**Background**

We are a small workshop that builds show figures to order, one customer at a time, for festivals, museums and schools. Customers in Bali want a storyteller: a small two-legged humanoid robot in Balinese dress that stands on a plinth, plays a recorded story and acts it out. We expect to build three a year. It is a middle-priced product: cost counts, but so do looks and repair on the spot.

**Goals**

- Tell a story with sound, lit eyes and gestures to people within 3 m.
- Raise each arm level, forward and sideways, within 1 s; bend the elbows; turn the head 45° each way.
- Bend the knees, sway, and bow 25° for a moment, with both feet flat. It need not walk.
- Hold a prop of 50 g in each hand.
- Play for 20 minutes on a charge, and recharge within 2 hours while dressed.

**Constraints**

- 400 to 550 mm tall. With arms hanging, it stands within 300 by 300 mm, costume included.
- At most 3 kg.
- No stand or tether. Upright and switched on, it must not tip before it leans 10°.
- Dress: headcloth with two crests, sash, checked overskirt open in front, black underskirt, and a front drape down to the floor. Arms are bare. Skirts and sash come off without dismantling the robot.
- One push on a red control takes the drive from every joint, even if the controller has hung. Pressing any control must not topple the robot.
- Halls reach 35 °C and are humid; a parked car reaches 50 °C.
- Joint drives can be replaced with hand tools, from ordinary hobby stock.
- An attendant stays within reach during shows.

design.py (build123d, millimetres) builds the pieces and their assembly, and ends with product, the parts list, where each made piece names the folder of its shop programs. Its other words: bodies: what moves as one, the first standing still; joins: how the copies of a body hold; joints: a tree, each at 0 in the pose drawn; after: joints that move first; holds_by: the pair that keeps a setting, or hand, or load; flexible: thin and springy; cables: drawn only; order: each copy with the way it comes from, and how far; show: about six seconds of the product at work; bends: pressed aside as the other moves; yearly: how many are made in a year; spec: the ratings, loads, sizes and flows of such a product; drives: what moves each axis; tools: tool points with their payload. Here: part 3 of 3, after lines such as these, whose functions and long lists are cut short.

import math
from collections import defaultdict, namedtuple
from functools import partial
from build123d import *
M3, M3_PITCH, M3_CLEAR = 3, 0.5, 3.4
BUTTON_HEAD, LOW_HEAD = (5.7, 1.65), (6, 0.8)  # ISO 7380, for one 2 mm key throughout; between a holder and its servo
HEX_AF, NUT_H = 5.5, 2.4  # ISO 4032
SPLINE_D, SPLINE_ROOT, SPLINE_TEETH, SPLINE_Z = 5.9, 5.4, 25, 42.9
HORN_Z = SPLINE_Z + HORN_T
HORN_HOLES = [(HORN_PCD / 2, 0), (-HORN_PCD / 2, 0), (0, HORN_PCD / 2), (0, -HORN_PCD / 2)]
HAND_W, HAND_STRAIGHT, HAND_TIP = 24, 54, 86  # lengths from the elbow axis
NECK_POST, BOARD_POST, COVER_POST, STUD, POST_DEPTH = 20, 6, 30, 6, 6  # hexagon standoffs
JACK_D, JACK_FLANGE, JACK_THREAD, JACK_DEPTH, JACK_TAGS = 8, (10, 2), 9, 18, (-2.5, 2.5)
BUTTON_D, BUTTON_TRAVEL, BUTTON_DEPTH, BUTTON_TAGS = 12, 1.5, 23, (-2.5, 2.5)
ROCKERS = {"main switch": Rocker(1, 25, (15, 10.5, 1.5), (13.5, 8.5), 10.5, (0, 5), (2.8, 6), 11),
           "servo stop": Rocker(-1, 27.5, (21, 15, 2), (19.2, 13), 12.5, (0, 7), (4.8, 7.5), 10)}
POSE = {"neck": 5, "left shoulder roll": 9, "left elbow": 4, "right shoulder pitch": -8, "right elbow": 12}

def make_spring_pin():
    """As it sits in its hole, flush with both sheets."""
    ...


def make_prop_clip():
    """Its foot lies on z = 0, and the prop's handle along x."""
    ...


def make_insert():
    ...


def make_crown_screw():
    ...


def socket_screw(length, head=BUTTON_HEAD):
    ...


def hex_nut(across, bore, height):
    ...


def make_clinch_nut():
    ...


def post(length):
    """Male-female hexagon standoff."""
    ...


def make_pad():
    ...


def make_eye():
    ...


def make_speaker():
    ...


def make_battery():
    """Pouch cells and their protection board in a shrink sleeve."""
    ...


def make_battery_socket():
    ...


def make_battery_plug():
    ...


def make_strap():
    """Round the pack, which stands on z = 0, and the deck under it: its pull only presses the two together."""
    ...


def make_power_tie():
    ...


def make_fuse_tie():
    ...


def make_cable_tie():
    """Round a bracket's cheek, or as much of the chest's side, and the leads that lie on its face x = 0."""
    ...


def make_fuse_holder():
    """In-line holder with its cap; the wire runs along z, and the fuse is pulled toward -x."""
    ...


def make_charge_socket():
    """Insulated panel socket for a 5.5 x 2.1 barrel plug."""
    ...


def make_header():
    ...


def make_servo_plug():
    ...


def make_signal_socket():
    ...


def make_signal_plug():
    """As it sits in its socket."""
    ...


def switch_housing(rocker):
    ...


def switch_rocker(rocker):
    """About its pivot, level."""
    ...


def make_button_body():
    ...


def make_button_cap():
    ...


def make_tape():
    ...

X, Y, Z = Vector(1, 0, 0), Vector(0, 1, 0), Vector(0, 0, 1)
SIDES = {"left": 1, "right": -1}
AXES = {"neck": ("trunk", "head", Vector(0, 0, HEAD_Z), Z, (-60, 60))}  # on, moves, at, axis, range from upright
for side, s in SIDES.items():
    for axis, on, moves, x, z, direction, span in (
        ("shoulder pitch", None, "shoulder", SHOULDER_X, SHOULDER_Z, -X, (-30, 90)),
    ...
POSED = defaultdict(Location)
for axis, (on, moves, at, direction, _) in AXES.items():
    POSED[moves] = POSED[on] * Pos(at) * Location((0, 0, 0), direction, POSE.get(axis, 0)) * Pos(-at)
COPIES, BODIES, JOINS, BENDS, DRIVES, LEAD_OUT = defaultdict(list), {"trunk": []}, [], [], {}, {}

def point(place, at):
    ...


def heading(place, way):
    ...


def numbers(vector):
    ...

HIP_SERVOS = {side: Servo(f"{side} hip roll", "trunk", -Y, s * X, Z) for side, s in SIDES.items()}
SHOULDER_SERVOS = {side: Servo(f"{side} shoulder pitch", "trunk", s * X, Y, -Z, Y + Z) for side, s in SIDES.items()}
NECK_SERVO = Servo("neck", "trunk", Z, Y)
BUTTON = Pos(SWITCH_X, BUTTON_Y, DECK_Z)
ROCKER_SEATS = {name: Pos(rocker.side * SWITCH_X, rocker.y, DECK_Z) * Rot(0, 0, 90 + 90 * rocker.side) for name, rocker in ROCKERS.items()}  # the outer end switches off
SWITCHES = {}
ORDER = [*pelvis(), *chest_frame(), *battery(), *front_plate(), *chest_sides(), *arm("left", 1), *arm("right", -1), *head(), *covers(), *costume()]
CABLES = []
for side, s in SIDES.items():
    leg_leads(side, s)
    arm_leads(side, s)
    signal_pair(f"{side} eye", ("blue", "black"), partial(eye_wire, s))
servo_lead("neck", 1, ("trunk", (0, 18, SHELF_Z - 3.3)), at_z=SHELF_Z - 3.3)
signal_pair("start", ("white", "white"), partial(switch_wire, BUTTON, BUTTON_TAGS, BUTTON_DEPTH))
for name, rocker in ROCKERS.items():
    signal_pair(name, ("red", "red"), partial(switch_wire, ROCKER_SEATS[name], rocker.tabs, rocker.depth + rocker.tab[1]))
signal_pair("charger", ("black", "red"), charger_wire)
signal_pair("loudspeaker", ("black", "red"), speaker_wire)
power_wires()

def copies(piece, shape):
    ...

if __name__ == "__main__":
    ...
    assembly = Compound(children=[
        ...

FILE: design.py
        *copies("Screw M3x8", socket_screw(8)),  # Screw M3x8
        *copies("Screw M3x10", socket_screw(10)),  # Screw M3x10
        *copies("Screw M3x12", socket_screw(12)),  # Screw M3x12
        *copies("Low screw M3x6", socket_screw(6, LOW_HEAD)),  # Low screw M3x6
        *copies("Low screw M3x8", socket_screw(8, LOW_HEAD)),  # Low screw M3x8
        *copies("Crown screw", make_crown_screw()),  # Crown screw
        *copies("Nut", hex_nut(HEX_AF, M3, NUT_H)),  # Nut
        *copies("Clinch nut", make_clinch_nut()),  # Clinch nut
        *copies("Insert", make_insert()),  # Insert
        *copies("Prop clip", make_prop_clip()),  # Prop clip
        *copies("Spring pin", make_spring_pin()),  # Spring pin
        *copies("Neck post", post(NECK_POST)),  # Neck post
        *copies("Board post", post(BOARD_POST)),  # Board post
        *copies("Cover post", post(COVER_POST)),  # Cover post
        *copies("Foot pad", make_pad()),  # Foot pad
        *copies("Eye", make_eye()),  # Eye
        *copies("Speaker", make_speaker()),  # Speaker
        *copies("Battery", make_battery()),  # Battery
        *copies("Battery socket", make_battery_socket()),  # Battery socket
        *copies("Battery plug", make_battery_plug()),  # Battery plug
        *copies("Battery strap", make_strap()),  # Battery strap
        *copies("Cable tie", make_cable_tie()),  # Cable tie
        *copies("Power tie", make_power_tie()),  # Power tie
        *copies("Fuse tie", make_fuse_tie()),  # Fuse tie
        *copies("Fuse holder", make_fuse_holder()),  # Fuse holder
        *copies("Charge socket", make_charge_socket()),  # Charge socket
        *copies("Charge socket nut", hex_nut(JACK_D + 2, JACK_D, 2)),  # Charge socket nut
        *copies("Servo header", make_header()),  # Servo header
        *copies("Servo plug", make_servo_plug()),  # Servo plug
        *copies("Signal socket", make_signal_socket()),  # Signal socket
        *copies("Signal plug", make_signal_plug()),  # Signal plug
        *copies("Switch housing", switch_housing(ROCKERS["main switch"])),  # Switch housing
        *copies("Main rocker", switch_rocker(ROCKERS["main switch"])),  # Main rocker
        *copies("Stop housing", switch_housing(ROCKERS["servo stop"])),  # Stop housing
        *copies("Stop rocker", switch_rocker(ROCKERS["servo stop"])),  # Stop rocker
        *copies("Button body", make_button_body()),  # Button body
        *copies("Button cap", make_button_cap()),  # Button cap
        *copies("Button nut", hex_nut(BUTTON_D + 2, BUTTON_D, 3)),  # Button nut
        *copies("Hook-and-loop tape", make_tape()),  # Hook-and-loop tape
    ])


def made(material, finish, *names):
    return {name: {"folder": name.lower().replace(" ", "_").replace("-", "_"), "material": material, "finish": finish} for name in names}


def thread(top, bottom, at=(0, 0), male=False, d=M3, pitch=M3_PITCH):
    return {"male": male, "d": d, "pitch": pitch, "from": [*at, top], "to": [*at, bottom]}


def bought_post(length, grams):
    return {"bought": f"brass hexagon spacer M3, {length} long, with a stud of {STUD}", "material": "brass", "finish": "brass", "grams": grams,
            "threads": [thread(0, -STUD, male=True), thread(length, max(length - POST_DEPTH, 1.5))]}


def both(**moves):
    return {f"{side} {axis.replace('_', ' ')}": angle for side in SIDES for axis, angle in moves.items()}


def sway(angle):
    """Both feet stay flat while the hips move sideways."""
    return {f"{side} {axis}": s * angle for side, s in SIDES.items() for axis in ("hip roll", "ankle roll")}


# The hands hang close to the hips and the legs close together: an elbow or a hip roll has its whole range once these have made way.
CLEAR = {f"{side} elbow": {f"{side} shoulder roll": 50} for side in SIDES}
CLEAR.update({f"{side} hip roll": {**both(shoulder_roll=50), f"{other} hip roll": 8} for side, other in zip(SIDES, reversed(SIDES))})

SERVO = "hobby servo standard 55 g, MG996R, metal gears, 6 V, 1.08 N m, 2.5 A stalled"
BEARING = "flanged ball bearing F693ZZ, 3 x 8 x 4"
MAIN_SWITCH = "rectangular rocker switch 15 x 10.5, cut-out 13.5 x 8.5, 1-pole, 3 A, pressed with 3 N"
STOP_SWITCH = "rectangular rocker switch 21 x 15, cut-out 19.2 x 13, 1-pole, 6 A, pressed with 3 N"
START_BUTTON = "panel push button 12 mm, momentary, flush, 2 A"
TIE = "nylon cable tie 2.5 wide, cut off"
RELEASABLE_TIE = "releasable nylon cable tie 3.6 wide"

product = {
    "name": "Storytelling biped robot in Balinese costume",
    "yearly": 3,
    "pieces": {
        **made("aluminium 5052-H32", "black anodised", "Waist beam", "Shoulder beam", "Front plate", "Rear plate", "Servo holder", "Leg bracket",
               "Shoulder bracket", "Elbow bracket", "L bracket", "Thigh plate", "Foot", "Hand"),
        **made("aluminium 6061-T6", "aluminium", "Nut bar"),
        **made("acrylic", "#1c1a1b plastic", "Chest front", "Chest side", "Chest top", "Hood rib", "Rear cover"),
        **made("PETG", "#1a1b20 plastic", "Head", "Crown", "Battery holder", "Hood bracket"),
        **made("FR4", "green", "Controller board"),
        **made("foam", "black foam", "Battery pad"),
        **made("fabric", "#151316 fabric", "Kamen", "Drape", "Headband"),
        **made("fabric", "#77716f fabric", "Left sarong", "Right sarong", "Left hem", "Right hem"),
        **made("fabric", "#c4522b fabric", "Sash", "Left braid", "Right braid", "Left crest", "Right crest"),
        "Servo case": {"bought": SERVO, "material": "pa6, glass-filled", "finish": "black plastic", "grams": 53.8},
        "Servo output": {"bought": SERVO, "material": "brass", "finish": "brass", "grams": 1.2, "threads": [thread(SPLINE_Z, SPLINE_Z - 7)]},
        "Horn": {"bought": "aluminium disc horn 25T, 20 across, four M3 on 14", "material": "aluminium", "finish": "aluminium", "grams": 2.3,
                 "threads": [thread(HORN_Z, SPLINE_Z, at) for at in HORN_HOLES]},
        "Horn screw": {"bought": "ISO7380 M3x8", "finish": "blackened steel"},
        "Pivot": {"bought": "STANDOFF M3x4"},
        "Bearing inner ring": {"bought": BEARING, "material": "bearing steel", "finish": "steel", "grams": 0.3},
        "Bearing outer ring": {"bought": BEARING, "material": "bearing steel", "finish": "steel", "grams": 0.7},
        # All M3 screws are bought with a nylon locking patch on the thread
        **{f"Screw M3x{length}": {"bought": f"ISO7380 M3x{length}", "finish": "zinc steel"} for length in (5, 6, 8, 10, 12)},
        **{f"Low screw M3x{length}": {"bought": f"ultra-low-head socket screw M3 x {length}, head 6 x 0.8", "material": "steel", "finish": "zinc steel", "grams": grams,
                                      "threads": [thread(0, -length, male=True)]} for length, grams in ((6, 0.42), (8, 0.52))},
        "Crown screw": {"bought": "TAPPING 2.9x9.5", "finish": "blackened steel"},
        "Nut": {"bought": "ISO4032 M3"},
        "Clinch nut": {"bought": "CLINCH M3"},
        "Insert": {"bought": "INSERT M3x4"},
        "Prop clip": {"bought": "spring tool clip for 10 mm rods, 12 wide, with one hole for M3", "material": "spring steel", "finish": "zinc steel", "grams": 1.3},
        "Spring pin": {"bought": "slotted spring pin ISO 8752 2 x 4, heavy duty, 2.3 across before it is driven", "material": "spring steel", "finish": "oiled spring steel", "grams": 0.06, "flexible": True},
        "Neck post": bought_post(NECK_POST, 4.45),
        "Board post": bought_post(BOARD_POST, 1.41),
        "Cover post": bought_post(COVER_POST, 6.68),
        "Foot pad": {"bought": "FOOT 10x3"},
        "Eye": {"bought": "LED 5", "finish": "#40b4ff plastic"},
        "Speaker": {"bought": "loudspeaker 40 mm, square frame, 8 ohm, 3 W", "material": "zinc steel", "finish": "blackened steel", "grams": 44},
        "Battery": {"bought": "lithium iron phosphate battery pack 2S, 6.6 V, 2000 mAh, 60 A, 80 x 25 x 35, with protection and balancing board and thermistor",
                    "material": "plastic", "finish": "blue plastic", "grams": 140},
        "Battery socket": {"bought": "XT60 socket with grip, keyed, 60 A, on the pack's lead", "material": "pa6", "finish": "yellow plastic", "grams": 4},
        "Battery plug": {"bought": "XT60 plug with grip, keyed, 60 A, on its lead", "material": "pa6", "finish": "yellow plastic", "grams": 4},
        "Battery strap": {"bought": "double-sided hook-and-loop strap 10 x 200", "material": "fabric", "finish": "red fabric", "grams": 1.2},
        "Cable tie": {"bought": TIE, "material": "pa66", "finish": "black plastic", "grams": 0.2},
        "Power tie": {"bought": RELEASABLE_TIE, "material": "pa66", "finish": "black plastic", "grams": 0.5},
        "Fuse tie": {"bought": RELEASABLE_TIE, "material": "pa66", "finish": "black plastic", "grams": 0.5},
        "Fuse holder": {"bought": "in-line blade fuse holder, crimped on 4 mm2 wire, with 40 A fuse", "material": "pvc", "finish": "black plastic", "grams": 10},
        "Charge socket": {"bought": "panel DC socket 5.5 x 2.1, insulated, M8 x 0.75, 3 A", "material": "pa66", "finish": "black plastic", "grams": 1.5,
                          "threads": [thread(0, -JACK_THREAD, male=True, d=JACK_D, pitch=0.75)]},
        "Charge socket nut": {"bought": "panel nut M8 x 0.75", "material": "brass", "finish": "nickel", "grams": 0.6, "threads": [thread(0, 2, d=JACK_D, pitch=0.75)]},
        "Servo header": {"bought": "pin header 1x3, 2.54 mm pitch, straight, 3 A", "material": "brass", "finish": "black plastic", "grams": 0.18},
        "Servo plug": {"bought": "JR servo plug, 3 poles, keyed, with its lead, 3 A", "material": "pa6", "finish": "black plastic", "grams": 0.5},
        "Signal socket": {"bought": "JST XH board header, 2 poles, keyed, 3 A", "material": "pa66", "finish": "white plastic", "grams": 0.25},
        "Signal plug": {"bought": "JST XH plug, 2 poles, keyed, 3 A", "material": "pa66", "finish": "white plastic", "grams": 0.2},
        "Switch housing": {"bought": MAIN_SWITCH, "material": "pa66", "finish": "black plastic", "grams": 1.4},
        "Main rocker": {"bought": MAIN_SWITCH, "material": "pa66", "finish": "black plastic", "grams": 0.5},
        "Stop housing": {"bought": STOP_SWITCH, "material": "pa66", "finish": "black plastic", "grams": 2.8},
        "Stop rocker": {"bought": STOP_SWITCH, "material": "pa66", "finish": "red plastic", "grams": 0.9},
        "Button body": {"bought": START_BUTTON, "material": "stainless steel 304", "finish": "stainless steel", "grams": 5, "threads": [thread(0, -12, male=True, d=BUTTON_D, pitch=0.75)]},
        "Button cap": {"bought": START_BUTTON, "material": "stainless steel 304", "finish": "stainless steel", "grams": 0.8},
        "Button nut": {"bought": "panel nut M12 x 0.75", "material": "brass", "finish": "nickel", "grams": 1.1, "threads": [thread(0, 3, d=BUTTON_D, pitch=0.75)]},
        "Hook-and-loop tape": {"bought": "hook-and-loop tape 20 x 100, hook side self-adhesive", "material": "fabric", "finish": "black fabric", "grams": 1.5},
    },
    "bodies": BODIES,
    "joins": JOINS,
    "joints": [
        *[{"name": axis, "type": "hinge", "on": on, "moves": moves, "at": numbers(point(POSED[on], at)), "axis": numbers(heading(POSED[on], direction)),
           "range": [end - POSE.get(axis, 0) for end in span], **({"after": CLEAR[axis]} if axis in CLEAR else {})} for axis, (on, moves, at, direction, span) in AXES.items()],
        *[{"name": name, "type": "hinge", "on": "trunk", "moves": name, "at": numbers(point(ROCKER_SEATS[name], Z * rocker.rim[2] / 2)), "axis": numbers(heading(ROCKER_SEATS[name], Y)),
           "range": [-2 * rocker.tilt, 0], "holds_by": SWITCHES[name]} for name, rocker in ROCKERS.items()],
        {"name": "start button", "type": "slide", "on": "trunk", "moves": "start button", "at": numbers(BUTTON.position), "axis": [0, 0, -1],
         "range": [0, BUTTON_TRAVEL], "holds_by": ["Button body-1", "Button cap-1"]},
    ],
    # A servo gives 1.08 N m stalled and 430 degrees a second unloaded at 6 V; a third of that torque in steady use. None has a brake.
    # The robot stands on both feet and doesn't walk. Like every biped on such servos it has no stand and goes limp without power: it is switched off upright,
    # with its weight over the legs' axes, where the gears' drag (0.05 to 0.1 N m a servo, an estimate) holds it; stopped in a gesture, it must be caught.
    "drives": [{"joint": axis, "by": DRIVES[axis], "rated": 0.36, "peak": 1.08, "speed": 430, "brake": False} for axis in AXES],
    "tools": [{"on": f"Hand-{k}", "at": numbers(point(place, (10 - HAND_TIP, 0, 0))), "payload_kg": 0.05} for k, place in enumerate(COPIES["Hand"], 1)],
    "bends": BENDS,
    # Rails:
    #   Pack, 6.6 V (7.2 full, 6 empty), 60 A: 40 A fuse, XT60 connector, 4 mm2 wire, board. A story takes about 3 A, so a charge lasts half an hour.
    #     The controller reads the pack on A1, and once it stays at 6.2 V ends the story, stands upright and blinks its eyes.
    #   Charger, 7.2 V, 2 A, for lithium iron phosphate: socket in the back, two wires to a keyed plug, a 3 A fuse on the board, pack. It fills the pack in an hour,
    #     with the robot off or at work, so the pack stays in the chest.
    #   Servo rail: the pack's own voltage, through three MOSFETs of 85 A on the board. All 17 servos stalled take 42.5 A at 6 V, which the 40 A fuse carries until their own trip; the pack sags by 1 V.
    #     Main switch and red stop switch lie in series in the gates' drive: the stop, or a broken wire, cuts all 17 drives without the controller, which runs on.
    #   5 V, 0.5 A, for controller, pulse driver, sound module and eyes: from the pack itself, through a 1 A resettable fuse, the main switch, a diode with 1000 uF behind it
    #     and a low-drop regulator. With all servos stalled on a pack of 6.2 V it keeps 4.8 V.
    # Drives: each servo holds its own motor driver and potentiometer, takes 0.5 A running and 2.5 A stalled, and has one three-core lead to its 3 A header,
    #   in the order of CHANNELS; limbs on the 16 outputs of the PCA9685, the neck on pin D9. No brake and no fan.
    #   Each has a resettable fuse that holds 1.1 A and trips at 2.2. The rated torque takes 0.83 A, a bow of 30 degrees 1 A, and a start is too short to heat it;
    #   a servo that stays blocked takes from 2.3 A (6 V, the fuse at its highest 0.21 ohm) to 3 A (7.2 V), and is cut off.
    # Both switches, start button on D2, eyes on D5 and D6 through 150 ohm, loudspeaker on the sound module's amplifier: two wires each, to keyed plugs.
    "cables": CABLES,
    "order": ORDER,

    "show": [
        {"light": True, "seconds": 0.2},
        {"move": both(shoulder_pitch=45, shoulder_roll=6), "seconds": 0.5},
        {"move": both(shoulder_pitch=78, shoulder_roll=0, elbow=46), "seconds": 0.7},
        {"move": {"neck": 35, "left shoulder pitch": 55, "left shoulder roll": 35, "left elbow": -20, "right shoulder pitch": 20, "right shoulder roll": 24, "right elbow": 0, **sway(2)}, "seconds": 1.1},
        {"move": {"neck": -45, "right shoulder pitch": 65, "right shoulder roll": 45, "right elbow": -25, "left shoulder pitch": 10, "left shoulder roll": 14, "left elbow": 10, **sway(-2)}, "seconds": 1.2},
        {"move": {"neck": -5, **both(shoulder_pitch=10, shoulder_roll=50, elbow=-20), **sway(0)}, "seconds": 0.7},
        {"move": both(shoulder_roll=75, elbow=-55, hip_pitch=14, knee=31, ankle_pitch=17), "seconds": 0.9},
        {"move": {axis: 0 for axis in AXES}, "seconds": 1.1},
    ],
    "spec": {"grams": 2200, "size": [None, None, 459], "volts": 6.6},
}
